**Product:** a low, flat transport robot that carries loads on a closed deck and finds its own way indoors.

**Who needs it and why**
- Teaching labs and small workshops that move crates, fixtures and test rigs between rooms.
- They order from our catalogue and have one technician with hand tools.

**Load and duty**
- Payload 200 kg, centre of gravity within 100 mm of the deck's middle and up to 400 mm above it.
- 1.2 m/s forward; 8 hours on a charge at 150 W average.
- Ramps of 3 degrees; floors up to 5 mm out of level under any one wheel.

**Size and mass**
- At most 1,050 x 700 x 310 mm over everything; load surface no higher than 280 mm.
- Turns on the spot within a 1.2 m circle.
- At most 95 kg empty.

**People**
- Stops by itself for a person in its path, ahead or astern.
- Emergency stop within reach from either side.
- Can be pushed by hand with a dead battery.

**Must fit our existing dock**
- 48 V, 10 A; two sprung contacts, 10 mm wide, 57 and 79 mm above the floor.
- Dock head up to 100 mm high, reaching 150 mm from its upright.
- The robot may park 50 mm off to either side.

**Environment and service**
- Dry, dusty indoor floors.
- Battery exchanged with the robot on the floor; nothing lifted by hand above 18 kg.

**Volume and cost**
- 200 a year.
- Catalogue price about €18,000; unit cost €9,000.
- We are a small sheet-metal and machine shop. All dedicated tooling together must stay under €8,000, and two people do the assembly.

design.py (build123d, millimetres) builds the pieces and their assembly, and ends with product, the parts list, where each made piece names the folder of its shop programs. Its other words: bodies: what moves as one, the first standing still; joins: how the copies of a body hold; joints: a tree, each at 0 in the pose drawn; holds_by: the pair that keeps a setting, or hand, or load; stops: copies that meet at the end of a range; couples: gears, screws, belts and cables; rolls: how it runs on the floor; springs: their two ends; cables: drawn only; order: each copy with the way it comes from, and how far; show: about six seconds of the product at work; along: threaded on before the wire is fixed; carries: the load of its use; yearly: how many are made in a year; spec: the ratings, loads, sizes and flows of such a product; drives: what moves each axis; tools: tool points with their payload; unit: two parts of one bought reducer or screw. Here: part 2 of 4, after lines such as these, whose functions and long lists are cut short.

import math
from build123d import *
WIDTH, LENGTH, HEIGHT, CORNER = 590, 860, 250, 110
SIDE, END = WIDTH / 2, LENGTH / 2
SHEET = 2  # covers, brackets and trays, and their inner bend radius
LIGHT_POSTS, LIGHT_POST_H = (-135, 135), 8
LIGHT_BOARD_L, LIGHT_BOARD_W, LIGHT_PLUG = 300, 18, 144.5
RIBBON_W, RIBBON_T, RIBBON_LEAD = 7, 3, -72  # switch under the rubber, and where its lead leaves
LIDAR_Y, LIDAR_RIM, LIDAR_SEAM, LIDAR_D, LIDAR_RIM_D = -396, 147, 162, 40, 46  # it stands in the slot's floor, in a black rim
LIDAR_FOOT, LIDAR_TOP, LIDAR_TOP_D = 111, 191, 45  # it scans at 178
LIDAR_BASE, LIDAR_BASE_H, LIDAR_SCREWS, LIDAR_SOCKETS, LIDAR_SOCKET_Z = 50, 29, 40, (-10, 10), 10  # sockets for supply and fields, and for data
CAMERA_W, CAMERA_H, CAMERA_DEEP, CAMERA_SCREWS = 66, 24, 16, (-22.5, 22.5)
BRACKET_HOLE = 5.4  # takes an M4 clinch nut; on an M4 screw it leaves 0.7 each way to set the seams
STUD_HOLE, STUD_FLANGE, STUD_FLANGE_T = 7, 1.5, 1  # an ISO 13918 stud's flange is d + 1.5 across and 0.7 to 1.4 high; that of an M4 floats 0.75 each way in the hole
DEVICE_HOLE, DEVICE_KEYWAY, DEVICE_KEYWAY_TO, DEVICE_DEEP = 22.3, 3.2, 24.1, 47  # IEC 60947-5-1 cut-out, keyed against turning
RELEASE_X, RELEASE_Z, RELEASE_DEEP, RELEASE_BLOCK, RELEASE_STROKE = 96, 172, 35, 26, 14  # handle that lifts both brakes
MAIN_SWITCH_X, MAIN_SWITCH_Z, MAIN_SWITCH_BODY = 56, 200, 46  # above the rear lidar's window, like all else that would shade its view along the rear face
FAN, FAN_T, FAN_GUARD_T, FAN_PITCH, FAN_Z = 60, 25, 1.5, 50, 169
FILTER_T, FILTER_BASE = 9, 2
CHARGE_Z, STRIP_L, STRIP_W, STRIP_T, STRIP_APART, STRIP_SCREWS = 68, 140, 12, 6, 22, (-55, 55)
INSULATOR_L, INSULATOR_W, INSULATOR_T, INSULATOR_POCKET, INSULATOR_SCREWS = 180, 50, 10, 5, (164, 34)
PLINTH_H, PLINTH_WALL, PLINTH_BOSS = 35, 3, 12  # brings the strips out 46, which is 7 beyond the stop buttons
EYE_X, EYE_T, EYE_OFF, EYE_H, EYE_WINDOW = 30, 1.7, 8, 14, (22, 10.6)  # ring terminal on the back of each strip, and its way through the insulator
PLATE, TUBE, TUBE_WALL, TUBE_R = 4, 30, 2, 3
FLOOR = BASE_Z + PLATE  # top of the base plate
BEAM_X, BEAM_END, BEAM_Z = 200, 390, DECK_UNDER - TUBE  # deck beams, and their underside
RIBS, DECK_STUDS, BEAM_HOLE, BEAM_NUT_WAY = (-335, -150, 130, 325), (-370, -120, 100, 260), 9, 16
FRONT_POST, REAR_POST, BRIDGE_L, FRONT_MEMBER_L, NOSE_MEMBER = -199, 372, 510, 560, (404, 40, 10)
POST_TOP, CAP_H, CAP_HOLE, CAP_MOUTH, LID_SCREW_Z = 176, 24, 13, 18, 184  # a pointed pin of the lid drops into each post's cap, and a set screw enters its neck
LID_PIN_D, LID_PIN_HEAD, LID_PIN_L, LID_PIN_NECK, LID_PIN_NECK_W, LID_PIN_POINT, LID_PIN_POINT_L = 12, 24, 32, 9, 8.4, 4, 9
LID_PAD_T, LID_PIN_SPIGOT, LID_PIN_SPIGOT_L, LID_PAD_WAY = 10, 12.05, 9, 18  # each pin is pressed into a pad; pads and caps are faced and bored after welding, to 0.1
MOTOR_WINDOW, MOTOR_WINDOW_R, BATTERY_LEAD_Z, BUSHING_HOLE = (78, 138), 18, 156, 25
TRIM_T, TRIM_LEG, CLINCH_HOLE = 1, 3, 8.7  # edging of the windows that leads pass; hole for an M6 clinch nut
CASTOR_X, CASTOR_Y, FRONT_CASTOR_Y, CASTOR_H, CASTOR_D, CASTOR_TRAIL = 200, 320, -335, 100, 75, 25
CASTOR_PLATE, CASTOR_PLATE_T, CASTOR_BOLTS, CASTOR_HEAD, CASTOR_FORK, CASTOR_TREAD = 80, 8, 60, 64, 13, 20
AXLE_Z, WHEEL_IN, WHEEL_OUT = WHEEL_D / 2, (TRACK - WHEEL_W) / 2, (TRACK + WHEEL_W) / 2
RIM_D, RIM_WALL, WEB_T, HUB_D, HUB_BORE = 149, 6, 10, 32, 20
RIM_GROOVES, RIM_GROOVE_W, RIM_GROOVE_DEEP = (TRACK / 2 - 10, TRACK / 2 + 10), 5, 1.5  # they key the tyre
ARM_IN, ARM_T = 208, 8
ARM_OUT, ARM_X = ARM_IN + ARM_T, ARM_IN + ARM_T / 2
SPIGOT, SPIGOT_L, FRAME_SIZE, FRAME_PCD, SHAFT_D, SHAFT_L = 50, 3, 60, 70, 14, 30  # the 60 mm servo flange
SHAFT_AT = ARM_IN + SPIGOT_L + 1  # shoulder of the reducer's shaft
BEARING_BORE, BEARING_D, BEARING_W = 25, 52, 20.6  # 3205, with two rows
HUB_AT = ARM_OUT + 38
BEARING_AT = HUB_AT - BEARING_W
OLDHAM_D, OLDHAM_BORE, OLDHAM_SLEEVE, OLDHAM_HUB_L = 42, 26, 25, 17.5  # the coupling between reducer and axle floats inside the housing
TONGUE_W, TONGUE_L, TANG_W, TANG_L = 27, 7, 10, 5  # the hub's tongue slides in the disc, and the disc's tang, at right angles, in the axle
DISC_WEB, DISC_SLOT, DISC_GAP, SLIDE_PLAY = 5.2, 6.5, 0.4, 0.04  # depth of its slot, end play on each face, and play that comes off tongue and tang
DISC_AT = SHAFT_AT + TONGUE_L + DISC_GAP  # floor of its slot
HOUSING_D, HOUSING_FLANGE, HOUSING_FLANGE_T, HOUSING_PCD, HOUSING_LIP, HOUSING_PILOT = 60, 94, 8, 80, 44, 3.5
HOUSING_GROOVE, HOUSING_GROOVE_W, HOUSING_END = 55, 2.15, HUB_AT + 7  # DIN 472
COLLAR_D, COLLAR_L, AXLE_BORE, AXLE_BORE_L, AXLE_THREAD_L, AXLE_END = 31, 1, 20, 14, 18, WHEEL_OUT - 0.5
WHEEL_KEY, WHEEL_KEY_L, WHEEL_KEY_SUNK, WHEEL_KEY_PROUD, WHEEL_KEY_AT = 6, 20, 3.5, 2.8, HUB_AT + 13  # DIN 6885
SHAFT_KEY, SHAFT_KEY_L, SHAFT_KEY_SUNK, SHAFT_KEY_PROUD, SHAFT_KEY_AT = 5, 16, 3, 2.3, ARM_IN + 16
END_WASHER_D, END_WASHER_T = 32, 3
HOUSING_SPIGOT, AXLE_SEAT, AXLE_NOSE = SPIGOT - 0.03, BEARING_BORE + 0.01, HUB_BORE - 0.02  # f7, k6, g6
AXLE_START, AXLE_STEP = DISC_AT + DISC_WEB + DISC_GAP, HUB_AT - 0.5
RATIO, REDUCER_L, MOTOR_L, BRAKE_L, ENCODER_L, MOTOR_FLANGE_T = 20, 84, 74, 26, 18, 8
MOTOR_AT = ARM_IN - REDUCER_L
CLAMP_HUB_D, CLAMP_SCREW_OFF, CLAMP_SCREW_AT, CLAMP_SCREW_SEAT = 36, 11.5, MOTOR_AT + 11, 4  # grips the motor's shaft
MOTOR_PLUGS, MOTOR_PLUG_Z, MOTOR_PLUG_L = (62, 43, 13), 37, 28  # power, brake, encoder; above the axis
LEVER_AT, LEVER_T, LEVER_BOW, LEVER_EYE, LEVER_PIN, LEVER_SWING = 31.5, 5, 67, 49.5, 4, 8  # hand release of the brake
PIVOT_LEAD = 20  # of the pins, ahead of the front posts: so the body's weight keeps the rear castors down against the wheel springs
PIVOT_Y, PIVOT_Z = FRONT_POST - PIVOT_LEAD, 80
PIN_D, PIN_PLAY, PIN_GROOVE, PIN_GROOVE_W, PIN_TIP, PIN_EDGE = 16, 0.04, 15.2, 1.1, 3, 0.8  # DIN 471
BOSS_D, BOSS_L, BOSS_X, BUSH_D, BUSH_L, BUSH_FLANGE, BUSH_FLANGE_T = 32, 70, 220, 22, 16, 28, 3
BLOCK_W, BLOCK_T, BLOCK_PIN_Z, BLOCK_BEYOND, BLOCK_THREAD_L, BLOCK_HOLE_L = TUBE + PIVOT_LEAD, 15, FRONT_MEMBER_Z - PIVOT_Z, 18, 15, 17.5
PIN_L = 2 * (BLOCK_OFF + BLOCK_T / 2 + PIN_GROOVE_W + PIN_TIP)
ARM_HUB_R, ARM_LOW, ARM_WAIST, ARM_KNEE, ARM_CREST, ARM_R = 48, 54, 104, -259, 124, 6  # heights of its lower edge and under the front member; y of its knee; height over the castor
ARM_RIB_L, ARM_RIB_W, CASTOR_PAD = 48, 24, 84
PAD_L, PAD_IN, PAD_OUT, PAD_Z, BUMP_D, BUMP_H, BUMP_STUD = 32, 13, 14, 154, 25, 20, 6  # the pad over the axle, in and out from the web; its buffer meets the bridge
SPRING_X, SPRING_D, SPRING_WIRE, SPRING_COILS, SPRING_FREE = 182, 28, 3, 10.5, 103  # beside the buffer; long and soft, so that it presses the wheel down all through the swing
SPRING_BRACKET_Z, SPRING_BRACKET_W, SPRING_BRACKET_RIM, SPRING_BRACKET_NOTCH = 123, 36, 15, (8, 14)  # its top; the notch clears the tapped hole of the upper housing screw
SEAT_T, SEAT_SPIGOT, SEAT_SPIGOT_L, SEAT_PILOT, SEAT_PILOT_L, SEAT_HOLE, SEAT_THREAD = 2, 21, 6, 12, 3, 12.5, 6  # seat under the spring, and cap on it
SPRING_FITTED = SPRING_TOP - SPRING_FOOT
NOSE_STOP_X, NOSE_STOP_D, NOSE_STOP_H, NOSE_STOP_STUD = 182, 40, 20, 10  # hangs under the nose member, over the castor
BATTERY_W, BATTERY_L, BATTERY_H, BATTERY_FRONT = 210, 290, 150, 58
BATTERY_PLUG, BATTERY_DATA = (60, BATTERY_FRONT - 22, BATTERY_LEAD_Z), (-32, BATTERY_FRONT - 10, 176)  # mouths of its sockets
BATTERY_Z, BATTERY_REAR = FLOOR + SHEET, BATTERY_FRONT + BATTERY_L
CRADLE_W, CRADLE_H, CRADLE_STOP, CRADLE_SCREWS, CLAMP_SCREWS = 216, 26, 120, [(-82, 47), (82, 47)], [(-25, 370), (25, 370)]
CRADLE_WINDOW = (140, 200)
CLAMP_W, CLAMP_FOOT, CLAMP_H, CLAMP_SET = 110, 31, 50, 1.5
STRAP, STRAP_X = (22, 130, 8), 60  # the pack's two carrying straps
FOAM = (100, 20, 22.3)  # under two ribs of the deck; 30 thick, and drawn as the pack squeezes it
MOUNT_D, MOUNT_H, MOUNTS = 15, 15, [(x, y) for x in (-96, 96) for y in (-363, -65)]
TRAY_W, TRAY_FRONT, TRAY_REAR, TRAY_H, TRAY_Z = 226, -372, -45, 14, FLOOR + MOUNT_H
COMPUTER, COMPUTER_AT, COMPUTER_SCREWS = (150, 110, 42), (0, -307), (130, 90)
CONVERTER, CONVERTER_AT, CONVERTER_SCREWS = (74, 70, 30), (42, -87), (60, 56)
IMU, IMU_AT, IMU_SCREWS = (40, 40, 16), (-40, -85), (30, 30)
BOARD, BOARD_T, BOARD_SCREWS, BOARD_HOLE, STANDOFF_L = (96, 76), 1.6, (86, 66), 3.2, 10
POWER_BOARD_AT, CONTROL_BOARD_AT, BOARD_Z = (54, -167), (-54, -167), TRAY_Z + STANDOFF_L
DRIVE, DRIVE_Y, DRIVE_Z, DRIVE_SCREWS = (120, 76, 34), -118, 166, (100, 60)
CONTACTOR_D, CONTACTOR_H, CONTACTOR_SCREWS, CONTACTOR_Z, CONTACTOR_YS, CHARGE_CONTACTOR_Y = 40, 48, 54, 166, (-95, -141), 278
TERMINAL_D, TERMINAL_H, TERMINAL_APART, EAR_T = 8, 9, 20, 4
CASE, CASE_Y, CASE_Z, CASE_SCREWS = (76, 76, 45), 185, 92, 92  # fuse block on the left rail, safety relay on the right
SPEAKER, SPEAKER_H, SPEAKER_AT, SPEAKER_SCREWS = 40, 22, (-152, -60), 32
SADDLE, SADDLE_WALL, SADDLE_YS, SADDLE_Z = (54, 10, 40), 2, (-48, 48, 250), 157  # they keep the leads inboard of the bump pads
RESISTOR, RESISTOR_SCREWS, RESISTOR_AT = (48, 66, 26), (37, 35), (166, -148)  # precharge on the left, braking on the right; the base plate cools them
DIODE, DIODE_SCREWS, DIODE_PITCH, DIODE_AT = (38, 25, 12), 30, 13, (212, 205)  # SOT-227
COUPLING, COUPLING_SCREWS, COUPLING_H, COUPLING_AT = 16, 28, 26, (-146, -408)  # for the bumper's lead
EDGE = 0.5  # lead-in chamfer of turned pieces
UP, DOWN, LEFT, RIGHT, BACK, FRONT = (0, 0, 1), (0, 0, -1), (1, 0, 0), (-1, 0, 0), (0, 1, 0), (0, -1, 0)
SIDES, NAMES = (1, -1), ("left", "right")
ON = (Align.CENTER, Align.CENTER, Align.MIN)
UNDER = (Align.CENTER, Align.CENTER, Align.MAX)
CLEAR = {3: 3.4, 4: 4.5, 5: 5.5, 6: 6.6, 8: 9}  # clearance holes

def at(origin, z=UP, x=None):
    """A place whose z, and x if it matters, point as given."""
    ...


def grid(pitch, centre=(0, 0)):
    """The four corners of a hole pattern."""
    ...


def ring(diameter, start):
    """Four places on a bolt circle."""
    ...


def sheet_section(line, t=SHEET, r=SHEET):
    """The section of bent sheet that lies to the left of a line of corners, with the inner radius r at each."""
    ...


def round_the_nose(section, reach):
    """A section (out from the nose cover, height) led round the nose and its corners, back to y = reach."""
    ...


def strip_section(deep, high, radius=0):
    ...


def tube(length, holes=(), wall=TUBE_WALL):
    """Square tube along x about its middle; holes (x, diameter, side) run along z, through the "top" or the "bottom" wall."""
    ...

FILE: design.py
def make_deck_beam():
    """The deck's nuts go in through the lower wall, and clamp the upper one. Drill and reamer run out into the holes behind the lid's pads."""
    studs = [hole for y in DECK_STUDS for hole in ((y, BEAM_HOLE, "top"), (y, BEAM_NUT_WAY, "bottom"))]
    return tube(2 * BEAM_END, studs + [(y, LID_PAD_WAY, "bottom") for y in (FRONT_POST, REAR_POST)])


def make_post_cap():
    """Its mouth catches the lid's pin from 7 aside; the set screw comes in along y."""
    with BuildPart() as cap:
        Box(TUBE, TUBE, CAP_H, align=ON)
        with Locations((0, 0, CAP_H)):
            CounterSinkHole(CAP_HOLE / 2, CAP_MOUTH / 2, CAP_H, 90)
        with Locations(at((0, 0, LID_SCREW_Z - POST_TOP), BACK)):
            Cylinder(8 / 2, TUBE, align=ON, mode=Mode.SUBTRACT)
    return cap.part


def make_lid_pad():
    """Welded under a deck beam at z = 0; its bore is H7."""
    with BuildPart() as pad:
        Box(TUBE, TUBE, LID_PAD_T, align=ON)
        with Locations((0, 0, LID_PAD_T)):
            CounterSinkHole(LID_PIN_D / 2, LID_PIN_D / 2 + EDGE, LID_PAD_T, 90)
    return pad.part


def make_lid_pin():
    """Its collar lies on a pad of the lid at z = 0, and rests on a post's cap. Off the robot, the lid stands on the four pins."""
    pad = BEAM_Z - LID_PAD_T
    seat, neck = pad - POST_TOP - CAP_H, pad - LID_SCREW_Z - LID_PIN_NECK_W / 2
    tip = seat + LID_PIN_L
    steps = [(LID_PIN_SPIGOT, -LID_PIN_SPIGOT_L, 0), (LID_PIN_HEAD, 0, seat), (LID_PIN_D, seat, neck), (LID_PIN_NECK, neck, neck + LID_PIN_NECK_W), (LID_PIN_D, neck + LID_PIN_NECK_W, tip - LID_PIN_POINT_L)]
    return turned([(0, -LID_PIN_SPIGOT_L), *[(d, z) for d, low, high in steps for z in (low, high)], (LID_PIN_POINT, tip), (0, tip)], (1,))


# Suspension

def make_swing_arm():
    """The rocker's web. The axle is z, x runs to the rear and y up; the outline is given in the robot's y and z."""
    seat, heel, toe, waist = CASTOR_H + PLATE, FRONT_CASTOR_Y + CASTOR_PAD / 2 + 1, FRONT_CASTOR_Y - CASTOR_PAD / 2 + 4, TUBE / 2 + ARM_R
    lower = [(0, ARM_LOW), (ARM_KNEE, ARM_LOW), (heel, CASTOR_D + 9), (heel, seat), (toe, seat)]
    upper = [(toe, seat + 8), (heel - 12, ARM_CREST), (ARM_KNEE, ARM_CREST), (FRONT_POST - waist, ARM_WAIST), (FRONT_POST + waist, ARM_WAIST), (-PAD_L / 2, AXLE_Z + ARM_HUB_R - 4)]
    with BuildPart() as arm:
        with BuildSketch() as outline:
            with Locations((0, -AXLE_Z)):
                Polygon(*(lower + upper)[::-1], align=None)
            for y, z in (*lower[1:3], *upper[1:-1]):
                fillet(outline.vertices().sort_by_distance((y, z - AXLE_Z))[0], ARM_R)
            Circle(ARM_HUB_R)
            Rectangle(PAD_L - 6, PAD_Z - ARM_T - AXLE_Z, align=(Align.CENTER, Align.MIN))
            for places, d in (([(0, 0)], SPIGOT), ([(PIVOT_Y, PIVOT_Z - AXLE_Z)], BOSS_D + 0.3), (ring(HOUSING_PCD, 0), 6), (ring(FRAME_PCD, 45), CLEAR[5])):
                with Locations(*places):
                    Circle(d / 2, mode=Mode.SUBTRACT)
        extrude(amount=ARM_T / 2, both=True)
    return arm.part


def turned(outline, broken=(), edge=EDGE):
    """A round piece from the corners (diameter, z) of its section; those whose numbers are in broken get a chamfer."""
    with BuildPart() as piece:
        with BuildSketch(Plane.XZ) as section:
            Polygon(*[(d / 2, z) for d, z in outline], align=None)
            for k in broken:
                chamfer(section.vertices().sort_by_distance((outline[k][0] / 2, outline[k][1]))[0], edge)
        revolve(axis=Axis.Z)
    return piece.part


def sleeve(bore, outside, low, high, edge=EDGE):
    return turned([(bore, low), (outside, low), (outside, high), (bore, high)], range(4) if edge else (), edge)


def make_pivot_boss():
    return sleeve(BUSH_D, BOSS_D, -BOSS_L / 2, BOSS_L / 2)


def make_arm_rib():
    """Lies along the rocker's outer face on each side of the boss, and along both faces behind the castor pad, against a sideways load on castor or wheel; x runs from boss or pad, y out."""
    with BuildPart() as rib:
        with BuildSketch():
            Polygon((0, 0), (ARM_RIB_L, 0), (ARM_RIB_L, ARM_RIB_W / 2), (ARM_RIB_L / 3, ARM_RIB_W), (0, ARM_RIB_W), align=None)
        extrude(amount=ARM_T / 2, both=True)
    return rib.part


def make_castor_pad():
    with BuildPart() as pad:
        with BuildSketch():
            RectangleRounded(CASTOR_PAD, CASTOR_PAD, 8)
            with Locations(*grid((CASTOR_BOLTS, CASTOR_BOLTS))):  # for clinch studs
                Circle(8 / 2, mode=Mode.SUBTRACT)
        extrude(amount=PLATE)
    return pad.part


def make_bump_pad():
    """Carries the buffer over the rocker's web; x runs outward."""
    with BuildPart() as pad:
        with BuildSketch():
            with Locations((PAD_OUT, 0)):
                RectangleRounded(PAD_IN + PAD_OUT, PAD_L, 5, align=(Align.MAX, Align.CENTER))
            Circle(6 / 2, mode=Mode.SUBTRACT)
        extrude(amount=-ARM_T)
    return pad.part


def make_spring_bracket():
    """Butts on the rocker's inner face over the reducer, and is welded from above and at its sides; x runs outward from the spring's axis."""
    with BuildPart() as bracket:
        with BuildSketch() as plan:
            with Locations((ARM_IN - SPRING_X, 0)):
                Rectangle(ARM_IN - SPRING_X + SPRING_BRACKET_RIM, SPRING_BRACKET_W, align=(Align.MAX, Align.CENTER))
                RectangleRounded(2 * SPRING_BRACKET_NOTCH[0], SPRING_BRACKET_NOTCH[1], 4, mode=Mode.SUBTRACT)
            fillet(plan.vertices().group_by(Axis.X)[0], 5)
            Circle(SEAT_HOLE / 2, mode=Mode.SUBTRACT)
        extrude(amount=-ARM_T)
    return bracket.part


def spring_end(bore):
    """Its flange bears at z = 0, with the pilot below in a hole, and the spigot above inside the spring."""
    steps = [(SEAT_PILOT, -SEAT_PILOT_L, 0), (SPRING_D, 0, SEAT_T), (SEAT_SPIGOT, SEAT_T, SEAT_T + SEAT_SPIGOT_L)]
    return turned([(bore, -SEAT_PILOT_L), *[(d, z) for d, low, high in steps for z in (low, high)], (bore, SEAT_T + SEAT_SPIGOT_L)], (1, 6))


def make_spring_seat():
    """Tapped for a fitting screw through the cap, which keeps the spring short while the drive module goes in or out."""
    return spring_end(SEAT_THREAD)


def make_spring_cap():
    return spring_end(CLEAR[SEAT_THREAD])


def make_wheel_spring():
    """Coiled from spring wire, with closed and ground ends; drawn as the bridge squeezes it."""
    return sleeve(SPRING_D - 2 * SPRING_WIRE, SPRING_D, 0, SPRING_FITTED, 0)


def make_pivot_pin():
    d, tip = PIN_D - PIN_PLAY, PIN_L / 2
    half = [(d, tip - PIN_TIP - PIN_GROOVE_W), (PIN_GROOVE, tip - PIN_TIP - PIN_GROOVE_W), (PIN_GROOVE, tip - PIN_TIP), (d, tip - PIN_TIP), (d, tip), (0, tip)]
    return turned([(dia, -z) for dia, z in half[::-1]] + half, (1, 10), PIN_EDGE)

def make_pivot_block():
    """The pin runs along x, ahead of the screw; the foot, at z = 0, bears on the front member."""
    with BuildPart() as block:
        with Locations((0, PIVOT_LEAD / 2, 0)):
            Box(BLOCK_T, BLOCK_W, BLOCK_PIN_Z + BLOCK_BEYOND, align=ON)
        with Locations(*[at((s * BLOCK_T / 2, PIVOT_LEAD, BLOCK_PIN_Z), (s, 0, 0)) for s in SIDES]):
            CounterSinkHole(PIN_D / 2, PIN_D / 2 + EDGE, BLOCK_T, 90)
        Cylinder(8 / 2, BLOCK_THREAD_L, align=ON, mode=Mode.SUBTRACT)
        Cylinder(6.8 / 2, BLOCK_HOLE_L, align=ON, mode=Mode.SUBTRACT)
        with Locations((0, PIVOT_LEAD, BLOCK_PIN_Z)):  # a set screw keeps the pin from turning
            Cylinder(5 / 2, BLOCK_BEYOND, align=ON, mode=Mode.SUBTRACT)
    return block.part


# Hub and wheel: z runs outward from the robot's middle

def make_hub_housing():
    pilot, flange, groove = ARM_OUT - HOUSING_PILOT, ARM_OUT + HOUSING_FLANGE_T, HUB_AT + HOUSING_GROOVE_W
    outside = [(HOUSING_SPIGOT, pilot), (HOUSING_SPIGOT, ARM_OUT), (HOUSING_FLANGE, ARM_OUT), (HOUSING_FLANGE, flange), (HOUSING_D, flange), (HOUSING_D, HOUSING_END)]
    inside = [(BEARING_D, HOUSING_END), (BEARING_D, groove), (HOUSING_GROOVE, groove), (HOUSING_GROOVE, HUB_AT), (BEARING_D, HUB_AT), (BEARING_D, BEARING_AT), (HOUSING_LIP, BEARING_AT), (HOUSING_LIP, pilot)]
    blank = turned(outside + inside, (0, 2, 3, 5, 6))
    with BuildPart() as housing:
        add(blank)
        for places, d in ((ring(HOUSING_PCD, 0), CLEAR[6]), (ring(FRAME_PCD, 45), CLEAR[5])):
            with Locations(*[(x, y, flange) for x, y in places]):
                Hole(d / 2, HOUSING_FLANGE_T)
    return housing.part


def keyseat(radius, sunk, middle, length, width):
    """The room of a round-ended key on the +x side of a shaft."""
    with BuildPart() as seat:
        with BuildSketch(Plane((radius - sunk, 0, middle), x_dir=UP, z_dir=LEFT)):
            SlotOverall(length, width)
        extrude(amount=width)
    return seat.part


def cross_slot(width, deep):
    """The section of a slot that opens downward from y = 0, with a lead-in at its mouth."""
    half = [(width / 2 + EDGE, 0), (width / 2, EDGE), (width / 2, deep)]
    with BuildSketch() as slot:
        Polygon(*half, *[(-x, y) for x, y in half[::-1]], align=None)
    return slot.sketch


def make_oldham_hub():
    """Keyed on the reducer's shaft, against its shoulder; its bore is H7, and its tongue runs along x."""
    face, end = SHAFT_AT + TONGUE_L, SHAFT_AT + OLDHAM_HUB_L
    blank = turned([(SHAFT_D, SHAFT_AT), (OLDHAM_D, SHAFT_AT), (OLDHAM_D, face), (OLDHAM_SLEEVE, face), (OLDHAM_SLEEVE, end), (SHAFT_D, end)], (0, 1, 2, 4, 5))
    with BuildPart() as hub:
        add(blank)
        with Locations((0, 0, SHAFT_AT)):
            Box(SHAFT_D / 2 + SHAFT_KEY_PROUD, SHAFT_KEY, OLDHAM_HUB_L, align=(Align.MIN, Align.CENTER, Align.MIN), mode=Mode.SUBTRACT)
            with GridLocations(0, TONGUE_W - SLIDE_PLAY + OLDHAM_D, 1, 2):
                Box(OLDHAM_D, OLDHAM_D, TONGUE_L, align=ON, mode=Mode.SUBTRACT)
    return hub.part


def disc_blank():
    low, high = DISC_AT - DISC_SLOT, DISC_AT + DISC_WEB + TANG_L
    return turned([(OLDHAM_BORE, low), (OLDHAM_D, low), (OLDHAM_D, high), (OLDHAM_BORE, high)], (1, 2))


def make_oldham_disc():
    """Slides along x on the hub and along y in the axle, so it passes torque alone. Packed with MoS2 grease, which bearing and reducer shut in."""
    blank, slot = disc_blank(), cross_slot(TONGUE_W, DISC_SLOT)
    with BuildPart() as disc:
        add(blank)
        with BuildSketch(Plane.YZ):
            with Locations((0, DISC_AT - DISC_SLOT)):
                add(slot)
        extrude(amount=OLDHAM_D, both=True, mode=Mode.SUBTRACT)
        with Locations((0, 0, DISC_AT + DISC_WEB)):
            with GridLocations(TANG_W - SLIDE_PLAY + OLDHAM_D, 0, 2, 1):
                Box(OLDHAM_D, OLDHAM_D, TANG_L, align=ON, mode=Mode.SUBTRACT)
    return disc.part


def make_axle():
    """The coupling's disc drives it by the slot across its head, and a key drives the wheel. Its bore clears the reducer's shaft and key all round."""
    back, recess, floor = BEARING_AT - COLLAR_L, AXLE_START + TANG_L, AXLE_START + AXLE_BORE_L
    outside = [(OLDHAM_D, AXLE_START), (OLDHAM_D, back), (COLLAR_D, back), (COLLAR_D, BEARING_AT), (AXLE_SEAT, BEARING_AT), (AXLE_SEAT, AXLE_STEP), (AXLE_NOSE, AXLE_STEP), (AXLE_NOSE, AXLE_END)]
    thread = [(8, AXLE_END), (8, AXLE_END - AXLE_THREAD_L), (6.8, AXLE_END - AXLE_THREAD_L), (6.8, floor)]
    bore = [(AXLE_BORE, floor), (AXLE_BORE, recess), (OLDHAM_BORE, recess), (OLDHAM_BORE, AXLE_START)]
    blank, seat = turned(outside + thread + bore, (0, 1, 5, 7, 15)), keyseat(HUB_BORE / 2, WHEEL_KEY_SUNK, WHEEL_KEY_AT, WHEEL_KEY_L, WHEEL_KEY)
    slot = cross_slot(TANG_W, TANG_L)
    with BuildPart() as axle:
        add(blank)
        add(seat, mode=Mode.SUBTRACT)
        with BuildSketch(Plane.XZ):
            with Locations((0, AXLE_START)):
                add(slot)
        extrude(amount=OLDHAM_D, both=True, mode=Mode.SUBTRACT)
    return axle.part


def make_end_washer():
    return sleeve(8.4, END_WASHER_D, 0, END_WASHER_T, 0)


def make_wheel_hub():
    web, dish = WHEEL_OUT - WEB_T, RIM_D - 2 * RIM_WALL
    blank = turned([(HUB_BORE, HUB_AT), (HUB_D, HUB_AT), (HUB_D, web), (dish, web), (dish, WHEEL_IN), (RIM_D, WHEEL_IN), (RIM_D, WHEEL_OUT), (HUB_BORE, WHEEL_OUT)], (0, 4))
    with BuildPart() as hub:
        add(blank)
        with Locations((0, 0, HUB_AT)):
            Box(HUB_BORE / 2 + WHEEL_KEY_PROUD, WHEEL_KEY, WHEEL_OUT - HUB_AT, align=(Align.MIN, Align.CENTER, Align.MIN), mode=Mode.SUBTRACT)
        with BuildSketch(Plane.XZ):
            with Locations(*[(RIM_D / 2, z) for z in RIM_GROOVES]):
                Rectangle(2 * RIM_GROOVE_DEEP, RIM_GROOVE_W)
        revolve(axis=Axis.Z, mode=Mode.SUBTRACT)
    return hub.part


# Trays, charging strips and boards

def make_battery_tray():
    """The pack is lowered between its sides, behind the stop."""
    front, rear, stop = CRADLE_SCREWS[0][1] - 10, BATTERY_REAR + CLAMP_FOOT, BATTERY_FRONT - SHEET
    with BuildPart() as tray:
        with BuildSketch(Plane.XZ.offset(-front)):
            add(sheet_section([(-CRADLE_W / 2, FLOOR + CRADLE_H), (-CRADLE_W / 2, FLOOR), (CRADLE_W / 2, FLOOR), (CRADLE_W / 2, FLOOR + CRADLE_H)]))
        extrude(amount=front - rear)
        with BuildSketch(Plane.XY.offset(FLOOR)):
            with Locations((0, stop + 4 * SHEET)):  # the stop is bent up from this notch
                RectangleRounded(CRADLE_STOP + 6, BATTERY_FRONT, 1, align=(Align.CENTER, Align.MAX))
            with Locations((0, BATTERY_FRONT + BATTERY_L / 2)):  # the pack stands on the rim of this window
                RectangleRounded(*CRADLE_WINDOW, 15)
            with Locations(*CRADLE_SCREWS, *CLAMP_SCREWS):
                Circle(CLEAR[6] / 2)
        extrude(amount=SHEET, mode=Mode.SUBTRACT)
        with BuildSketch(Plane.YZ):
            add(sheet_section([(stop, FLOOR + CRADLE_H - 8), (stop, FLOOR), (stop + 6 * SHEET, FLOOR)]))
        extrude(amount=CRADLE_STOP / 2, both=True)
    return tray.part


def make_battery_clamp():
    """Is set against the pack in its slots. It has no lip, so with the lid off the pack lifts straight out."""
    with BuildPart() as clamp:
        with BuildSketch(Plane.YZ):
            add(sheet_section([(BATTERY_REAR, BATTERY_Z + CLAMP_H), (BATTERY_REAR, BATTERY_Z), (BATTERY_REAR + CLAMP_FOOT, BATTERY_Z)], PLATE, PLATE))
        extrude(amount=CLAMP_W / 2, both=True)
        with BuildSketch(Plane.XY.offset(BATTERY_Z)):
            with Locations(*CLAMP_SCREWS):
                SlotCenterToCenter(2 * CLAMP_SET, CLEAR[6], rotation=90)
        extrude(amount=PLATE, mode=Mode.SUBTRACT)
    return clamp.part


TRAY_UNIT_SCREWS = grid(COMPUTER_SCREWS, COMPUTER_AT) + grid(CONVERTER_SCREWS, CONVERTER_AT)
STANDOFFS = grid(BOARD_SCREWS, POWER_BOARD_AT) + grid(BOARD_SCREWS, CONTROL_BOARD_AT)


def make_electronics_tray():
    with BuildPart() as tray:
        with BuildSketch(Plane.XZ.offset(-TRAY_FRONT)):
            add(sheet_section([(-TRAY_W / 2, TRAY_Z + TRAY_H), (-TRAY_W / 2, TRAY_Z), (TRAY_W / 2, TRAY_Z), (TRAY_W / 2, TRAY_Z + TRAY_H)]))
        extrude(amount=TRAY_FRONT - TRAY_REAR)
        with BuildSketch(Plane.XY.offset(TRAY_Z)):
            for places, d in ((MOUNTS + TRAY_UNIT_SCREWS, CLEAR[4]), (grid(IMU_SCREWS, IMU_AT), CLEAR[3]), (STANDOFFS, 4.2)):
                with Locations(*places):
                    Circle(d / 2)
            with Locations(COMPUTER_AT):  # air to the computer's underside
                RectangleRounded(100, 64, 8)
        extrude(amount=SHEET, mode=Mode.SUBTRACT)
    return tray.part


STRIP_ROWS = (STRIP_APART / 2, -STRIP_APART / 2)  # plus above, minus below


def make_charge_plinth():
    """Stands on the rear panel at z = 0, and shuts in the strips' terminals."""
    with BuildPart() as plinth:
        with BuildSketch():
            RectangleRounded(INSULATOR_L, INSULATOR_W, 6)
            RectangleRounded(INSULATOR_L - 2 * PLINTH_WALL, INSULATOR_W - 2 * PLINTH_WALL, 6 - PLINTH_WALL, mode=Mode.SUBTRACT)
            Rectangle(PLINTH_WALL, INSULATOR_W)
            with Locations(*grid(INSULATOR_SCREWS)):
                RectangleRounded(PLINTH_BOSS, PLINTH_BOSS, 2)
                Circle(BRACKET_HOLE / 2, mode=Mode.SUBTRACT)
        extrude(amount=PLINTH_H)
    return plinth.part


def make_charge_insulator():
    """Lies on the plinth at z = 0."""
    with BuildPart() as insulator:
        with BuildSketch():
            RectangleRounded(INSULATOR_L, INSULATOR_W, 6)
            with Locations(*grid(INSULATOR_SCREWS)):
                Circle(4 / 2, mode=Mode.SUBTRACT)
            with Locations(*[(x, y) for x in STRIP_SCREWS for y in STRIP_ROWS]):
                Circle(CLEAR[4] / 2, mode=Mode.SUBTRACT)
            with Locations(*[(EYE_X + EYE_OFF / 2, y) for y in STRIP_ROWS]):
                SlotOverall(*EYE_WINDOW, mode=Mode.SUBTRACT)
        extrude(amount=INSULATOR_T)
        with BuildSketch(Plane.XY.offset(INSULATOR_T)):
            with Locations(*[(0, y) for y in STRIP_ROWS]):
                SlotOverall(STRIP_L + 0.6, STRIP_W + 0.6)
        extrude(amount=-INSULATOR_POCKET, mode=Mode.SUBTRACT)
    return insulator.part


def make_charge_strip():
    """Longer than the dock's contacts, which takes up the parking error."""
    with BuildPart() as strip:
        with BuildSketch():
            SlotOverall(STRIP_L, STRIP_W)
            with Locations(*[(x, 0) for x in (*STRIP_SCREWS, EYE_X)]):
                Circle(4 / 2, mode=Mode.SUBTRACT)
        extrude(amount=STRIP_T)
    return strip.part


def circuit_board(size, holes):
    with BuildPart() as board:
        with BuildSketch():
            Rectangle(*size)
            with Locations(*holes):
                Circle(BOARD_HOLE / 2, mode=Mode.SUBTRACT)
        extrude(amount=BOARD_T)
    return board.part


def make_power_board():
    return circuit_board(BOARD, grid(BOARD_SCREWS))


def make_control_board():
    return circuit_board(BOARD, grid(BOARD_SCREWS))


def make_light_board():
    return circuit_board((LIGHT_BOARD_L, LIGHT_BOARD_W), [(x, 0) for x in LIGHT_POSTS])


# Bought: drive units. z runs outward from the robot's middle, x up

def make_reducer_case():
    with BuildPart() as case:
        for low, high in ((ARM_IN - 16, ARM_IN), (MOTOR_AT, MOTOR_AT + 24)):  # output flange and motor adapter
            with BuildSketch(Plane.XY.offset(low)):
                RectangleRounded(FRAME_SIZE, FRAME_SIZE, 5)
            extrude(amount=high - low)
        with Locations((0, 0, MOTOR_AT)):
            Cylinder(FRAME_SIZE / 2 - 0.5, REDUCER_L, align=ON)
            Cylinder(SPIGOT / 2 - 0.01, REDUCER_L + SPIGOT_L, align=ON)
            chamfer(case.edges().group_by(Axis.Z)[-1], EDGE)  # the spigot's lead-in
            for d, deep in ((SPIGOT, SPIGOT_L + 0.5), (CLAMP_HUB_D + 0.2, 34), (17.1, REDUCER_L + SPIGOT_L)):
                Cylinder(d / 2, deep, align=ON, mode=Mode.SUBTRACT)
        with Locations((0, 0, MOTOR_AT + 34)):  # the room of the two planet stages
            Cylinder(24, 34, align=ON, mode=Mode.SUBTRACT)
        with Locations(*[(x, y, z) for x, y in ring(FRAME_PCD, 45) for z in (MOTOR_AT, ARM_IN - 12)]):
            Cylinder(5 / 2, 12, align=ON, mode=Mode.SUBTRACT)
        with Locations(at((CLAMP_SCREW_OFF, 0, CLAMP_SCREW_AT), BACK)):  # way in to the clamp screw
            Cylinder(4, FRAME_SIZE, align=ON, mode=Mode.SUBTRACT)
    return case.part


def make_reducer_input():
    """Clamp hub and sun wheel."""
    hub, tip = MOTOR_AT + 5, MOTOR_AT + 52
    blank = turned([(SHAFT_D, hub), (CLAMP_HUB_D, hub), (CLAMP_HUB_D, hub + 28), (10, hub + 28), (10, tip), (0, tip), (0, MOTOR_AT + SHAFT_L + 1), (SHAFT_D, MOTOR_AT + SHAFT_L + 1)])
    with BuildPart() as pinion:
        add(blank)
        with Locations((0, 0, hub)):
            Box(CLAMP_HUB_D, 1.5, 22, align=(Align.MIN, Align.CENTER, Align.MIN), mode=Mode.SUBTRACT)
        with Locations(at((CLAMP_SCREW_OFF, 0, CLAMP_SCREW_AT), BACK)):
            Cylinder(4 / 2, CLAMP_HUB_D, mode=Mode.SUBTRACT)
            Cylinder(CLEAR[4] / 2, CLAMP_HUB_D, align=ON, mode=Mode.SUBTRACT)
            with Locations((0, 0, CLAMP_SCREW_SEAT)):
                Cylinder(3.75, CLAMP_HUB_D, align=ON, mode=Mode.SUBTRACT)
    return pinion.part


def make_reducer_output():
    """Planet carrier and output shaft."""
    low, high, tip = MOTOR_AT + 35, MOTOR_AT + 67.9, ARM_IN + SHAFT_L
    blank = turned([(11, low), (46, low), (46, high), (17, high), (17, SHAFT_AT), (SHAFT_D - 0.02, SHAFT_AT), (SHAFT_D - 0.02, tip), (0, tip), (0, low + 18), (11, low + 18)], (6,))
    slot = keyseat(SHAFT_D / 2, SHAFT_KEY_SUNK, SHAFT_KEY_AT, SHAFT_KEY_L, SHAFT_KEY)
    with BuildPart() as output:
        add(blank)
        add(slot, mode=Mode.SUBTRACT)
    return output.part


def motor_section(top, length, plug, wide, bore):
    """A length of the motor's eight-sided body, with its keyed socket on top."""
    with BuildPart() as body:
        with BuildSketch(Plane.XY.offset(top)):
            RegularPolygon(FRAME_SIZE / 2, 8, major_radius=False, rotation=22.5)
            Circle(bore / 2, mode=Mode.SUBTRACT)
        extrude(amount=-length)
        with Locations((MOTOR_PLUG_Z - 0.5, 0, plug)):
            Box(14, MOTOR_PLUG_L, wide)
            with Locations((7, 0, 0)):  # latch of the plug
                Box(3, 10, 4)
    return body.part


def make_motor_stator():
    body = motor_section(MOTOR_AT, MOTOR_L, MOTOR_PLUGS[0], 16, 15.1)
    with BuildPart() as stator:
        add(body)
        with BuildSketch(Plane.XY.offset(MOTOR_AT)):
            RectangleRounded(FRAME_SIZE, FRAME_SIZE, 5)
            with Locations(*ring(FRAME_PCD, 45)):
                Circle(CLEAR[5] / 2, mode=Mode.SUBTRACT)
        extrude(amount=-MOTOR_FLANGE_T)
        with Locations((0, 0, MOTOR_AT)):
            Cylinder(SPIGOT / 2 - 0.01, SPIGOT_L, align=ON)
            Cylinder(15.1 / 2, 2 * MOTOR_FLANGE_T, mode=Mode.SUBTRACT)
        with Locations((0, 0, MOTOR_AT - 11.9)):  # the rotor's room
            Cylinder(16.5, MOTOR_L - 23.8, align=UNDER, mode=Mode.SUBTRACT)
    return stator.part


def make_motor_brake():
    body = motor_section(MOTOR_AT - MOTOR_L, BRAKE_L, MOTOR_PLUGS[1], 12, 15.1)
    with BuildPart() as brake:
        add(body)
        with Locations(*[at((0, s * FRAME_SIZE / 2, LEVER_AT), (0, s, 0)) for s in SIDES]):  # seats of the lever's pins
            Hole(LEVER_PIN / 2 + 0.05, 5)
    return brake.part


def make_brake_lever():
    """A yoke over the brake; tilted toward the encoder, it draws the armature off the disc."""
    with BuildPart() as lever:
        with BuildSketch(Plane.XY.offset(LEVER_AT)):
            RectangleRounded(LEVER_BOW + 6, LEVER_BOW + 6, 8)
            SlotCenterPoint((LEVER_EYE / 2, 0), (LEVER_EYE, 0), 9)
            RectangleRounded(LEVER_BOW, LEVER_BOW, 5, mode=Mode.SUBTRACT)
            with Locations((-LEVER_PIN, 0)):
                Rectangle(LEVER_BOW, 2 * LEVER_BOW, align=(Align.MAX, Align.CENTER), mode=Mode.SUBTRACT)
            with Locations((LEVER_EYE, 0)):  # for the cable's wire
                Circle(1.25, mode=Mode.SUBTRACT)
        extrude(amount=LEVER_T / 2, both=True)
        with Locations(*[at((0, s * (LEVER_BOW / 2 + 1), LEVER_AT), (0, s, 0)) for s in SIDES]):
            Cylinder(LEVER_PIN / 2, 9, align=UNDER)
    return lever.part


def make_motor_encoder():
    body = motor_section(MOTOR_AT - MOTOR_L - BRAKE_L, ENCODER_L, MOTOR_PLUGS[2], 14, 8.1)
    with BuildPart() as encoder:
        add(body)
        with Locations((0, 0, MOTOR_AT - MOTOR_L - BRAKE_L - ENCODER_L)):
            Cylinder(5, 4, align=ON)
    return encoder.part


def make_motor_rotor():
    tip, rear, brake = MOTOR_AT + SHAFT_L, MOTOR_AT - MOTOR_L + 12, MOTOR_AT - MOTOR_L - BRAKE_L + 1
    steps = [(8, brake - 12, brake), (15, brake, rear), (32, rear, MOTOR_AT - 12), (15, MOTOR_AT - 12, MOTOR_AT + SPIGOT_L), (SHAFT_D, MOTOR_AT + SPIGOT_L, tip)]
    return turned([(0, brake - 12), *[(d, z) for d, low, high in steps for z in (low, high)], (0, tip)], (10,))


# Bought: twin-wheel castor, standing on z = 0 and trailing toward +y

def make_castor_plate():
    under = CASTOR_H - CASTOR_PLATE_T
    with BuildPart() as plate:
        with BuildSketch(Plane.XY.offset(under)):
            RectangleRounded(CASTOR_PLATE, CASTOR_PLATE, 8)
            with Locations(*grid((CASTOR_BOLTS, CASTOR_BOLTS))):
                Circle(CLEAR[8] / 2, mode=Mode.SUBTRACT)
        extrude(amount=CASTOR_PLATE_T)
        with Locations((0, 0, under)):  # king pin and inner race
            Cylinder(15, 5, align=UNDER)
            with Locations((0, 0, -5)):
                Cylinder(22, 4, align=UNDER)
    return plate.part


def make_castor_fork():
    top, low = CASTOR_H - CASTOR_PLATE_T - 0.1, CASTOR_D + 3
    head = turned([(0, low), (CASTOR_HEAD, low), (CASTOR_HEAD, top), (30.1, top), (30.1, top - 4.8), (44.1, top - 4.8), (44.1, top - 9), (0, top - 9)], (1, 2), 1.5)
    with BuildPart() as fork:
        add(head)
        with BuildSketch(Plane.YZ):
            Polygon((-24, low + 1), (CASTOR_TRAIL - 11, CASTOR_D / 2 - 8), (CASTOR_TRAIL + 13.6, CASTOR_D / 2), (26, low + 1), align=None)
            with Locations((CASTOR_TRAIL, CASTOR_D / 2)):
                Circle(14)
                Circle(6.05, mode=Mode.SUBTRACT)
        extrude(amount=CASTOR_FORK / 2, both=True)
    return fork.part


def make_castor_wheels():
    """Both wheels on their axle, which is z."""
    inner, outer = CASTOR_FORK / 2 + 0.5, CASTOR_FORK / 2 + 0.5 + CASTOR_TREAD
    half = [(12, inner - 0.4), (22, inner - 0.4), (22, inner), (CASTOR_D, inner), (CASTOR_D, outer), (CASTOR_D - 18, outer), (CASTOR_D - 22, outer - 3), (20, outer - 3), (20, outer), (0, outer)]
    return turned([(d, -z) for d, z in half[::-1]] + half, (5, 6, 13, 14), 2)


# Bought: electrics, each standing on z = 0

def unit(size, screws, thread, sockets=(), fins=0):
    """A cased unit with tapped holes in its base, cooling fins along y and sockets (x, y, z, width, depth, height)."""
    with BuildPart() as case:
        with BuildSketch():
            RectangleRounded(size[0], size[1], 3)
        extrude(amount=size[2])
        if fins:
            with Locations((0, 0, size[2])):
                with GridLocations((size[0] - 12) / fins, 0, fins, 1):
                    Box((size[0] - 12) / fins - 2.5, size[1], 6, align=UNDER, mode=Mode.SUBTRACT)
        with Locations(*grid(screws)):
            Cylinder(thread / 2, 2 * thread, align=ON, mode=Mode.SUBTRACT)
        for *centre, w, d, h in sockets:
            with Locations(tuple(centre)):
                Box(w, d, h)
    return case.part


COMPUTER_PORTS = {"speaker": -64, "data": -48, "antenna": -32, "rear lidar": -16, "lidar": 0, "control": 16, "camera": 32, "supply": 60}
PORT_Z, CONVERTER_PORT_Y, CONVERTER_PORT_Z, SOCKET_PROUD = 18, 20, 16, 4


def make_computer():
    return unit(COMPUTER, COMPUTER_SCREWS, 4, [(x, COMPUTER[1] / 2, PORT_Z, 14, 2 * SOCKET_PROUD, 12) for x in COMPUTER_PORTS.values()], 14)


def make_converter():
    return unit(CONVERTER, CONVERTER_SCREWS, 4, [(s * CONVERTER[0] / 2, CONVERTER_PORT_Y, CONVERTER_PORT_Z, 2 * SOCKET_PROUD, 16, 10) for s in SIDES], 7)


def make_inertial_unit():
    return unit(IMU, IMU_SCREWS, 3, [(0, 0, IMU[2], 12, 8, 2 * SOCKET_PROUD)])


DRIVE_PORTS = {"motor": 20, "brake": -8, "encoder": -36}  # along the robot, from the drive's middle
DRIVE_ROW, DRIVE_SUPPLY = 22, -36


def make_servo_drive():
    """Two rows of plugs on its lid, and the supply terminals on its edges."""
    rows = [(x, k * DRIVE_ROW, DRIVE[2], 22, 10, 2 * SOCKET_PROUD) for x in DRIVE_PORTS.values() for k in SIDES]
    return unit(DRIVE, DRIVE_SCREWS, 4, rows + [(DRIVE_SUPPLY, k * DRIVE[1] / 2, DRIVE[2] / 2, 32, 2 * SOCKET_PROUD, 14) for k in SIDES])


def flanged(width, length, screws):
    with BuildSketch() as flange:
        RectangleRounded(length, width, 4)
        with GridLocations(screws, 0, 2, 1):
            Circle(CLEAR[4] / 2, mode=Mode.SUBTRACT)
    return flange.sketch


def make_contactor():
    with BuildPart() as contactor:
        with BuildSketch():
            add(flanged(CONTACTOR_D, CONTACTOR_SCREWS + 12, CONTACTOR_SCREWS))
        extrude(amount=EAR_T)
        Cylinder(CONTACTOR_D / 2 - 0.5, CONTACTOR_H, align=ON)
        with Locations((0, 0, CONTACTOR_H)):
            Box(24, 2, 10, align=ON)  # barrier between the two main terminals
            with GridLocations(0, TERMINAL_APART, 1, 2):
                Cylinder(TERMINAL_D / 2, TERMINAL_H, align=ON)
    return contactor.part


def rail_case():
    """A case with two ears, whose terminals lie along its +y edge."""
    with BuildPart() as case:
        with BuildSketch():
            add(flanged(30, CASE_SCREWS + 12, CASE_SCREWS))
        extrude(amount=EAR_T)
        Box(*CASE, align=ON)
        chamfer(case.edges().group_by(Axis.Z)[-1], 2)
    return case.part


def make_fuse_block():
    case = rail_case()
    with BuildPart() as block:
        add(case)
        with Locations((0, 0, CASE[2])):  # main fuse and blade fuses, which pull out toward the side cover
            with Locations((0, 18, 0)):
                Box(50, 14, 8, align=ON)
            with Locations((0, -12, 0)):
                with GridLocations(14, 0, 4, 1):
                    Box(5, 19, 7, align=ON)
    return block.part


def make_safety_relay():
    case = rail_case()
    with BuildPart() as relay:
        add(case)
        with Locations((0, CASE[1] / 2 - 8, CASE[2])):  # screws of the plug-in terminals
            with GridLocations(7, 0, 9, 1):
                Cylinder(2, 3, align=UNDER, mode=Mode.SUBTRACT)
    return relay.part


def make_battery():
    with BuildPart() as pack:
        Box(BATTERY_W, BATTERY_L, BATTERY_H, align=ON)
        fillet(pack.edges(), 4)
        for (x, y, z), wide in ((BATTERY_PLUG, 36), (BATTERY_DATA, 14)):  # keyed sockets for power and data
            with Locations((x, -BATTERY_L / 2, z - BATTERY_Z)):
                Box(wide, 2 * (BATTERY_FRONT - y), 16)
        with Locations(*[(s * STRAP_X, 10, BATTERY_H) for s in SIDES]):
            Box(*STRAP, align=ON)
            Box(STRAP[0], STRAP[1] - 30, STRAP[2] - 2, align=ON, mode=Mode.SUBTRACT)
    return pack.part


def make_power_resistor():
    """Aluminium-clad, with both leads potted in at its rear end."""
    width, length, high = RESISTOR
    with BuildPart() as resistor:
        Box(width, length, EAR_T, align=ON)
        Box(high, length, high, align=ON)
        with Locations((0, 0, high)):
            with GridLocations(5, 0, 4, 1):
                Box(2, length - 20, 3, align=UNDER, mode=Mode.SUBTRACT)
        with Locations(*grid(RESISTOR_SCREWS)[::3]):
            Hole(CLEAR[4] / 2)
    return resistor.part


def make_charge_diode():
    with BuildPart() as diode:
        with BuildSketch():
            add(flanged(DIODE[1], DIODE[0], DIODE_SCREWS))
        extrude(amount=2)
        Box(DIODE_SCREWS - 9, DIODE[1], DIODE[2] - 3, align=ON)
        with GridLocations(DIODE_PITCH, DIODE_PITCH, 2, 2):  # two anodes and two cathodes
            Cylinder(3.5, DIODE[2], align=ON)
    return diode.part


def make_cable_coupling():
    """A keyed M12 socket looks up; the fixed leads leave its side."""
    with BuildPart() as coupling:
        with BuildSketch():
            RectangleRounded(COUPLING_SCREWS + 10, COUPLING, 3)
            with GridLocations(COUPLING_SCREWS, 0, 2, 1):
                Circle(CLEAR[3] / 2, mode=Mode.SUBTRACT)
        extrude(amount=2)
        Box(COUPLING, COUPLING, COUPLING_H - 8, align=ON)
        Cylinder(6, COUPLING_H, align=ON)
    return coupling.part


def make_speaker():
    with BuildPart() as speaker:
        with BuildSketch():
            RectangleRounded(SPEAKER, SPEAKER, 4)
            with GridLocations(SPEAKER_SCREWS, SPEAKER_SCREWS, 2, 2):
                Circle(CLEAR[3] / 2, mode=Mode.SUBTRACT)
        extrude(amount=2)
        Cone(18, 13, 13, align=ON)
        Cylinder(13, SPEAKER_H, align=ON)
        Cone(16, 5, 7, align=ON, mode=Mode.SUBTRACT)
    return speaker.part


def make_fan():
    with BuildPart() as fan:
        with BuildSketch():
            RectangleRounded(FAN, FAN, 5)
            with GridLocations(FAN_PITCH, FAN_PITCH, 2, 2):
                Circle(4.3 / 2, mode=Mode.SUBTRACT)
            Circle(28.5, mode=Mode.SUBTRACT)
        extrude(amount=FAN_T)
        Cylinder(15.5, FAN_T - 2, align=ON)
        with PolarLocations(22, 3):  # struts
            Box(15, 3, 3, align=ON)
        with Locations((0, 0, FAN_T / 2 + 1)):
            with PolarLocations(20.5, 7):  # blades
                Box(13, 15, 1.2, rotation=(50, 0, 0))
    return fan.part


def make_fan_guard():
    with BuildPart() as guard:
        with BuildSketch():
            RectangleRounded(FAN, FAN, 5)
            with GridLocations(FAN_PITCH, FAN_PITCH, 2, 2):
                Circle(4.3 / 2, mode=Mode.SUBTRACT)
            for radius in (28, 21, 14):
                Circle(radius, mode=Mode.SUBTRACT)
                Circle(radius - 5.5)
            for turn in (0, 90):
                Rectangle(FAN, 1.5, rotation=turn)
        extrude(amount=FAN_GUARD_T)
    return guard.part


def make_fan_filter():
    """A frame with a mat in it, on the outside of the panel."""
    with BuildPart() as frame:
        with BuildSketch():
            RectangleRounded(FAN + 2, FAN + 2, 5)
        extrude(amount=FILTER_T)
        with Locations((0, 0, FILTER_T)):
            with GridLocations(0, 7, 1, 6):
                Box(FAN - 22, 4, 2, align=UNDER, mode=Mode.SUBTRACT)
            with GridLocations(FAN_PITCH, FAN_PITCH, 2, 2):
                CounterBoreHole(CLEAR[4] / 2, 4.2, FILTER_T - FILTER_BASE)
    return frame.part


def make_lidar_body():
    """Stands on z = 0, and looks toward -y."""
    with BuildPart() as body:
        with BuildSketch():
            RectangleRounded(LIDAR_BASE, LIDAR_BASE, 5)
        extrude(amount=LIDAR_BASE_H)
        Cylinder(LIDAR_RIM_D / 2, LIDAR_RIM - LIDAR_FOOT, align=ON)
        fillet(body.edges().group_by(Axis.Z)[-1], 1.5)
        with Locations(*grid((LIDAR_SCREWS, LIDAR_SCREWS))):
            Cylinder(3 / 2, 6, align=ON, mode=Mode.SUBTRACT)
        with Locations(*[(x, LIDAR_BASE / 2, LIDAR_SOCKET_Z) for x in LIDAR_SOCKETS]):
            Cylinder(6, 2 * SOCKET_PROUD, rotation=(90, 0, 0))
    return body.part

def make_camera():
    """Its glass is at z = 0, and it looks toward -z."""
    with BuildPart() as camera:
        with BuildSketch():
            RectangleRounded(CAMERA_W, CAMERA_H, 8)
        extrude(amount=CAMERA_DEEP)
        for x, d in ((-19, 9), (0, 7), (19, 9)):  # two imagers and the projector
            with Locations((x, 0, 0)):
                Cylinder(d / 2, 1, align=ON, mode=Mode.SUBTRACT)
        with Locations(*[(x, 0, CAMERA_DEEP) for x in CAMERA_SCREWS]):
            Hole(3 / 2, 6)
    return camera.part


def make_ribbon_switch():
    return round_the_nose(strip_section(RIBBON_T, RIBBON_W), CORNER - END)


def make_antenna_socket():
    """SMA bulkhead jack; its hexagon lies under the panel."""
    with BuildPart() as socket:
        with BuildSketch(Plane.XY.offset(-SHEET)):
            RegularPolygon(4.5, 6, major_radius=False)
        extrude(amount=-3)
        with Locations((0, 0, -SHEET)):
            Cylinder(6.35 / 2, SHEET + 4.5, align=ON)
            Cylinder(2, 8, align=UNDER)
    return socket.part


# Bought: 22 mm panel devices. The panel's face is z = 0, the inside of the robot +z

def panel_device(outline):
    """The front of a device from its outline (diameter, height above the panel), with the threaded barrel that goes through the hole."""
    blank = turned([(0, 13), (22, 13), (22, 0), *[(d, -h) for d, h in outline]])
    with BuildPart() as front:
        add(blank)
        Box(DEVICE_KEYWAY - 0.3, DEVICE_KEYWAY_TO - DEVICE_HOLE / 2 - 0.2, SHEET - 0.2, align=(Align.CENTER, Align.MIN, Align.MIN))  # lug in the keyway
    return front.part


def make_stop_button():
    blank = panel_device([(29.5, 0), (29.5, 11), (18, 11), (18, 20), (40, 20), (40, 39), (0, 39)])
    with BuildPart() as button:
        add(blank)
        fillet(button.edges().group_by(Axis.Z)[0], 9)
    return button.part


def make_push_button():
    return panel_device([(29.5, 0), (29.5, 9), (27.5, 11), (23, 11), (23, 10), (0, 10)])


def make_panel_socket():
    """With its keyed mouth."""
    blank = panel_device([(28, 0), (28, 3), (21, 3), (21, 12), (16, 12), (16, 2), (0, 2)])
    with BuildPart() as socket:
        add(blank)
        with Locations((0, 7.5, -7)):
            Box(2, 3, 10)
    return socket.part


def make_main_switch():
    blank = panel_device([(44, 0), (44, 5), (30, 5), (28, 14), (0, 14)])
    with BuildPart() as switch:
        add(blank)
        with Locations((0, 0, -18)):
            Box(9, 40, 16)
    return switch.part


def make_release_guide():
    blank = panel_device([(29.5, 0), (29.5, 5), (0, 5)])
    with BuildPart() as guide:
        add(blank)
        Hole(8.1 / 2)
    return guide.part


def make_release_handle():
    """Pulled out and given a quarter turn, it stays."""
    stem = turned([(0, RELEASE_STROKE + 8), (8, RELEASE_STROKE + 8), (8, -5), (12, -5), (12, -20), (0, -20)])
    with BuildPart() as handle:
        add(stem)
        with BuildSketch(Plane.XY.offset(-20)):
            SlotOverall(44, 13, rotation=90)
        extrude(amount=-9)
    return handle.part


def contact_block(width, high, deep):
    """The fixing ring behind the panel, and the block of contacts or terminals on it."""
    with BuildPart() as block:
        with Locations((0, 0, SHEET)):
            Cylinder(14.5, 12, align=ON)
            with Locations((0, 0, 12)):
                Box(width, high, deep - SHEET - 12, align=ON)
            Cylinder(22 / 2, 12, align=ON, mode=Mode.SUBTRACT)
    return block.part


def make_contact_block():
    return contact_block(20, 38, DEVICE_DEEP)


def make_socket_terminals():
    return contact_block(20, 20, DEVICE_DEEP - 15)


def make_release_contacts():
    blank = contact_block(RELEASE_BLOCK, RELEASE_BLOCK, RELEASE_DEEP)
    with BuildPart() as block:
        add(blank)
        Cylinder(8.1 / 2, RELEASE_DEEP - 5, align=ON, mode=Mode.SUBTRACT)
        Hole(2 / 2)  # for the cable's wire
    return block.part


def make_main_switch_body():
    return contact_block(MAIN_SWITCH_BODY, MAIN_SWITCH_BODY, DEVICE_DEEP + 10)


# Bought: standard parts

def screw(d, length, head, high, key, domed=False):
    with BuildPart() as piece:
        Cylinder(head / 2, high, align=ON)
        if domed:
            fillet(piece.edges().group_by(Axis.Z)[-1], 0.8 * high)
        Cylinder(d / 2, length, align=UNDER)
        with BuildSketch(Plane.XY.offset(high)):
            RegularPolygon(key / 2, 6, major_radius=False)
        extrude(amount=-0.55 * high, mode=Mode.SUBTRACT)
    return piece.part


def make_cap_screw(d, length):  # ISO 4762
    return screw(d, length, {3: 5.5, 4: 7, 5: 8.5, 6: 10, 8: 13}[d], d, {3: 2.5, 4: 3, 5: 4, 6: 5, 8: 6}[d])


def make_button_screw(d, length):  # ISO 7380
    return screw(d, length, {3: 5.7, 4: 7.6, 5: 9.5, 6: 10.5, 8: 14}[d], 0.55 * d, {3: 2, 4: 2.5, 5: 3, 6: 4, 8: 5}[d], True)


def make_set_screw(d, length):  # ISO 4026
    with BuildPart() as piece:
        Cylinder(d / 2, length, align=UNDER)
        with BuildSketch():
            RegularPolygon(d / 4, 6, major_radius=False)
        extrude(amount=-0.6 * d, mode=Mode.SUBTRACT)
    return piece.part


def nut(d, flats, high, collar, collar_low, collar_high):
    with BuildPart() as piece:
        with BuildSketch():
            RegularPolygon(flats / 2, 6, major_radius=False)
        extrude(amount=high)
        with Locations((0, 0, collar_low)):
            Cylinder(collar / 2, collar_high - collar_low, align=ON)
        Hole(d / 2)
    return piece.part


def make_flange_nut(d):  # DIN 6923
    flats, high, flange, edge = {4: (7, 4.6, 10, 0.8), 6: (10, 6, 14.2, 1.1), 8: (13, 8, 17.9, 1.2)}[d]
    return nut(d, flats, high, flange, 0, edge)


def make_weld_stud(d, length):  # ISO 13918 PT
    return turned([(0, 0), (d + STUD_FLANGE, 0), (d + STUD_FLANGE, STUD_FLANGE_T), (d, STUD_FLANGE_T), (d, length), (0, length)])


def make_weld_bush():  # ISO 13918 IT, tapped M3
    return turned([(0, 0), (7.5, 0), (7.5, 0.8), (6, 0.8), (6, LIGHT_POST_H), (3, LIGHT_POST_H), (3, 1.5), (0, 1.5)])


def make_clinch_nut(d):
    shank, body, high = {4: (BRACKET_HOLE, 7.9, 2), 6: (CLINCH_HOLE, 11, 4)}[d]
    return turned([(d, -0.9), (shank, -0.9), (shank, 0), (body, 0), (body, high), (d, high)])


def make_clinch_stud(d, length):
    """Its head lies flush with the plate's far face, at z = 0."""
    return turned([(0, 0), (d, 0), (d, length), (0, length)], (2,), 0.12 * d)


def make_castor_stud():  # high-strength clinch stud M8 x 20, whose head stays proud of the plate
    return turned([(0, -1.8), (12.5, -1.8), (12.5, 0), (8, 0), (8, 20), (0, 20)], (4,), 1)


def make_washer(bore, outside, thick):  # ISO 7089, DIN 137
    return sleeve(bore, outside, 0, thick, 0)


def make_ring_terminal():
    """M4, with its barrel bent up at a right angle."""
    with BuildPart() as terminal:
        with BuildSketch():
            Circle(4.25)
            Rectangle(EYE_OFF, 4.8, align=(Align.MIN, Align.CENTER))
            Circle(4.3 / 2, mode=Mode.SUBTRACT)
        extrude(amount=EYE_T)
        with Locations((EYE_OFF, 0, 0)):
            Cylinder(2.4, EYE_H, align=ON)
    return terminal.part


def make_standoff():  # M3, self-clinching
    return sleeve(3, 4.2, 0, STANDOFF_L, 0)


def make_key(width, length):  # DIN 6885 A
    with BuildPart() as key:
        with BuildSketch():
            SlotOverall(length, width)
        extrude(amount=width)
    return key.part


def make_bearing_inner():
    return sleeve(BEARING_BORE, 33.6, 0, BEARING_W, 0.3)


def make_bearing_outer():
    return sleeve(34.2, BEARING_D, 0, BEARING_W, 0.3)


def make_bush():
    d = BUSH_D + 0.04  # r7, in an H7 bore
    return turned([(PIN_D, BUSH_FLANGE_T - BUSH_L), (d, BUSH_FLANGE_T - BUSH_L), (d, 0), (BUSH_FLANGE, 0), (BUSH_FLANGE, BUSH_FLANGE_T), (PIN_D, BUSH_FLANGE_T)], (0, 1, 5), 0.4)


def circlip(inner, outer, thick, gap, lug, lug_d):
    """An open ring with two lugs, whose plier holes lie at the radius lug."""
    with BuildPart() as clip:
        with BuildSketch():
            Circle(outer / 2)
            Circle(inner / 2, mode=Mode.SUBTRACT)
            Rectangle(gap, outer, align=(Align.CENTER, Align.MAX), mode=Mode.SUBTRACT)
            across = (gap + lug_d) / 2
            with Locations(*[(s * across, -math.sqrt(lug ** 2 - across ** 2)) for s in SIDES]):
                Circle(lug_d / 2 - 0.1)
                Circle(lug_d / 4, mode=Mode.SUBTRACT)
        extrude(amount=thick)
    return clip.part


def make_bore_circlip():
    return circlip(47, HOUSING_GROOVE, 2, 7.6, 23.3, 5)


def make_shaft_circlip():
    return circlip(PIN_GROOVE, 19, 1, 3.3, 9.5, 3.6)


def buffer(d, high, stud, stud_length):
    """Stands on z = 0, with its stud below."""
    return turned([(0, -stud_length), (stud, -stud_length), (stud, 0), (d, 0), (d, high), (0, high)])


def make_bump_stop():
    return buffer(BUMP_D, BUMP_H, 6, BUMP_STUD)


def make_nose_stop():
    return buffer(NOSE_STOP_D, NOSE_STOP_H, 8, NOSE_STOP_STUD)


def make_rubber_mount():
    return turned([(4, 0), (MOUNT_D, 0), (MOUNT_D, MOUNT_H), (4, MOUNT_H), (4, MOUNT_H - 5), (0, MOUNT_H - 5), (0, 5), (4, 5)])


def make_snap_bushing():
    """Its flange lies on the rail at z = 0, and its barbs catch behind."""
    d = BUSHING_HOLE
    blank = turned([(d - 3, 1.6), (d + 3, 1.6), (d + 3, 0), (d - 0.1, 0), (d - 0.1, -PLATE - 0.1), (d + 1.2, -PLATE - 0.1), (d - 1, -PLATE - 4), (d - 3, -PLATE - 4)])
    with BuildPart() as bushing:
        add(blank)
        with PolarLocations(d / 2, 4):
            Box(6, 1.5, PLATE + 4, align=UNDER, mode=Mode.SUBTRACT)
    return bushing.part


def make_window_edging(y0, y1, z0, z1, r):
    """A length of channel that lines one of the rail's windows, with its ends at the top; it lies as the rail does."""
    with BuildPart() as edging:
        for grow, low, high, mode in ((TRIM_LEG, -TRIM_T, 0, Mode.ADD), (0, 0, PLATE, Mode.ADD), (TRIM_LEG, PLATE, PLATE + TRIM_T, Mode.ADD), (-TRIM_T, -TRIM_T, PLATE + TRIM_T, Mode.SUBTRACT)):
            with BuildSketch(Plane.XY.offset(low)):
                with Locations(((y0 + y1) / 2, (z0 + z1) / 2)):
                    RectangleRounded(y1 - y0 + 2 * grow, z1 - z0 + 2 * grow, r + grow)
            extrude(amount=high - low, mode=mode)
        with Locations(((y0 + y1) / 2, z1, PLATE / 2)):
            Box(1, 3 * TRIM_LEG, 2 * PLATE, mode=Mode.SUBTRACT)
    return edging.part


def make_battery_pad():
    with BuildPart() as pad:
        Box(*FOAM, align=UNDER)
    return pad.part


def make_cable_saddle():
    """An open loop that stands on z = 0; the leads are laid in through its gate."""
    with BuildPart() as saddle:
        with BuildSketch(Plane.XZ):
            with Locations((0, SADDLE[2] / 2)):
                RectangleRounded(SADDLE[0], SADDLE[2], 4)
                RectangleRounded(SADDLE[0] - 2 * SADDLE_WALL, SADDLE[2] - 2 * SADDLE_WALL, 2, mode=Mode.SUBTRACT)
                Rectangle(9, SADDLE[2], align=(Align.CENTER, Align.MIN), mode=Mode.SUBTRACT)
        extrude(amount=SADDLE[1] / 2, both=True)
        Cylinder(CLEAR[4] / 2, SADDLE_WALL, align=ON, mode=Mode.SUBTRACT)
    return saddle.part
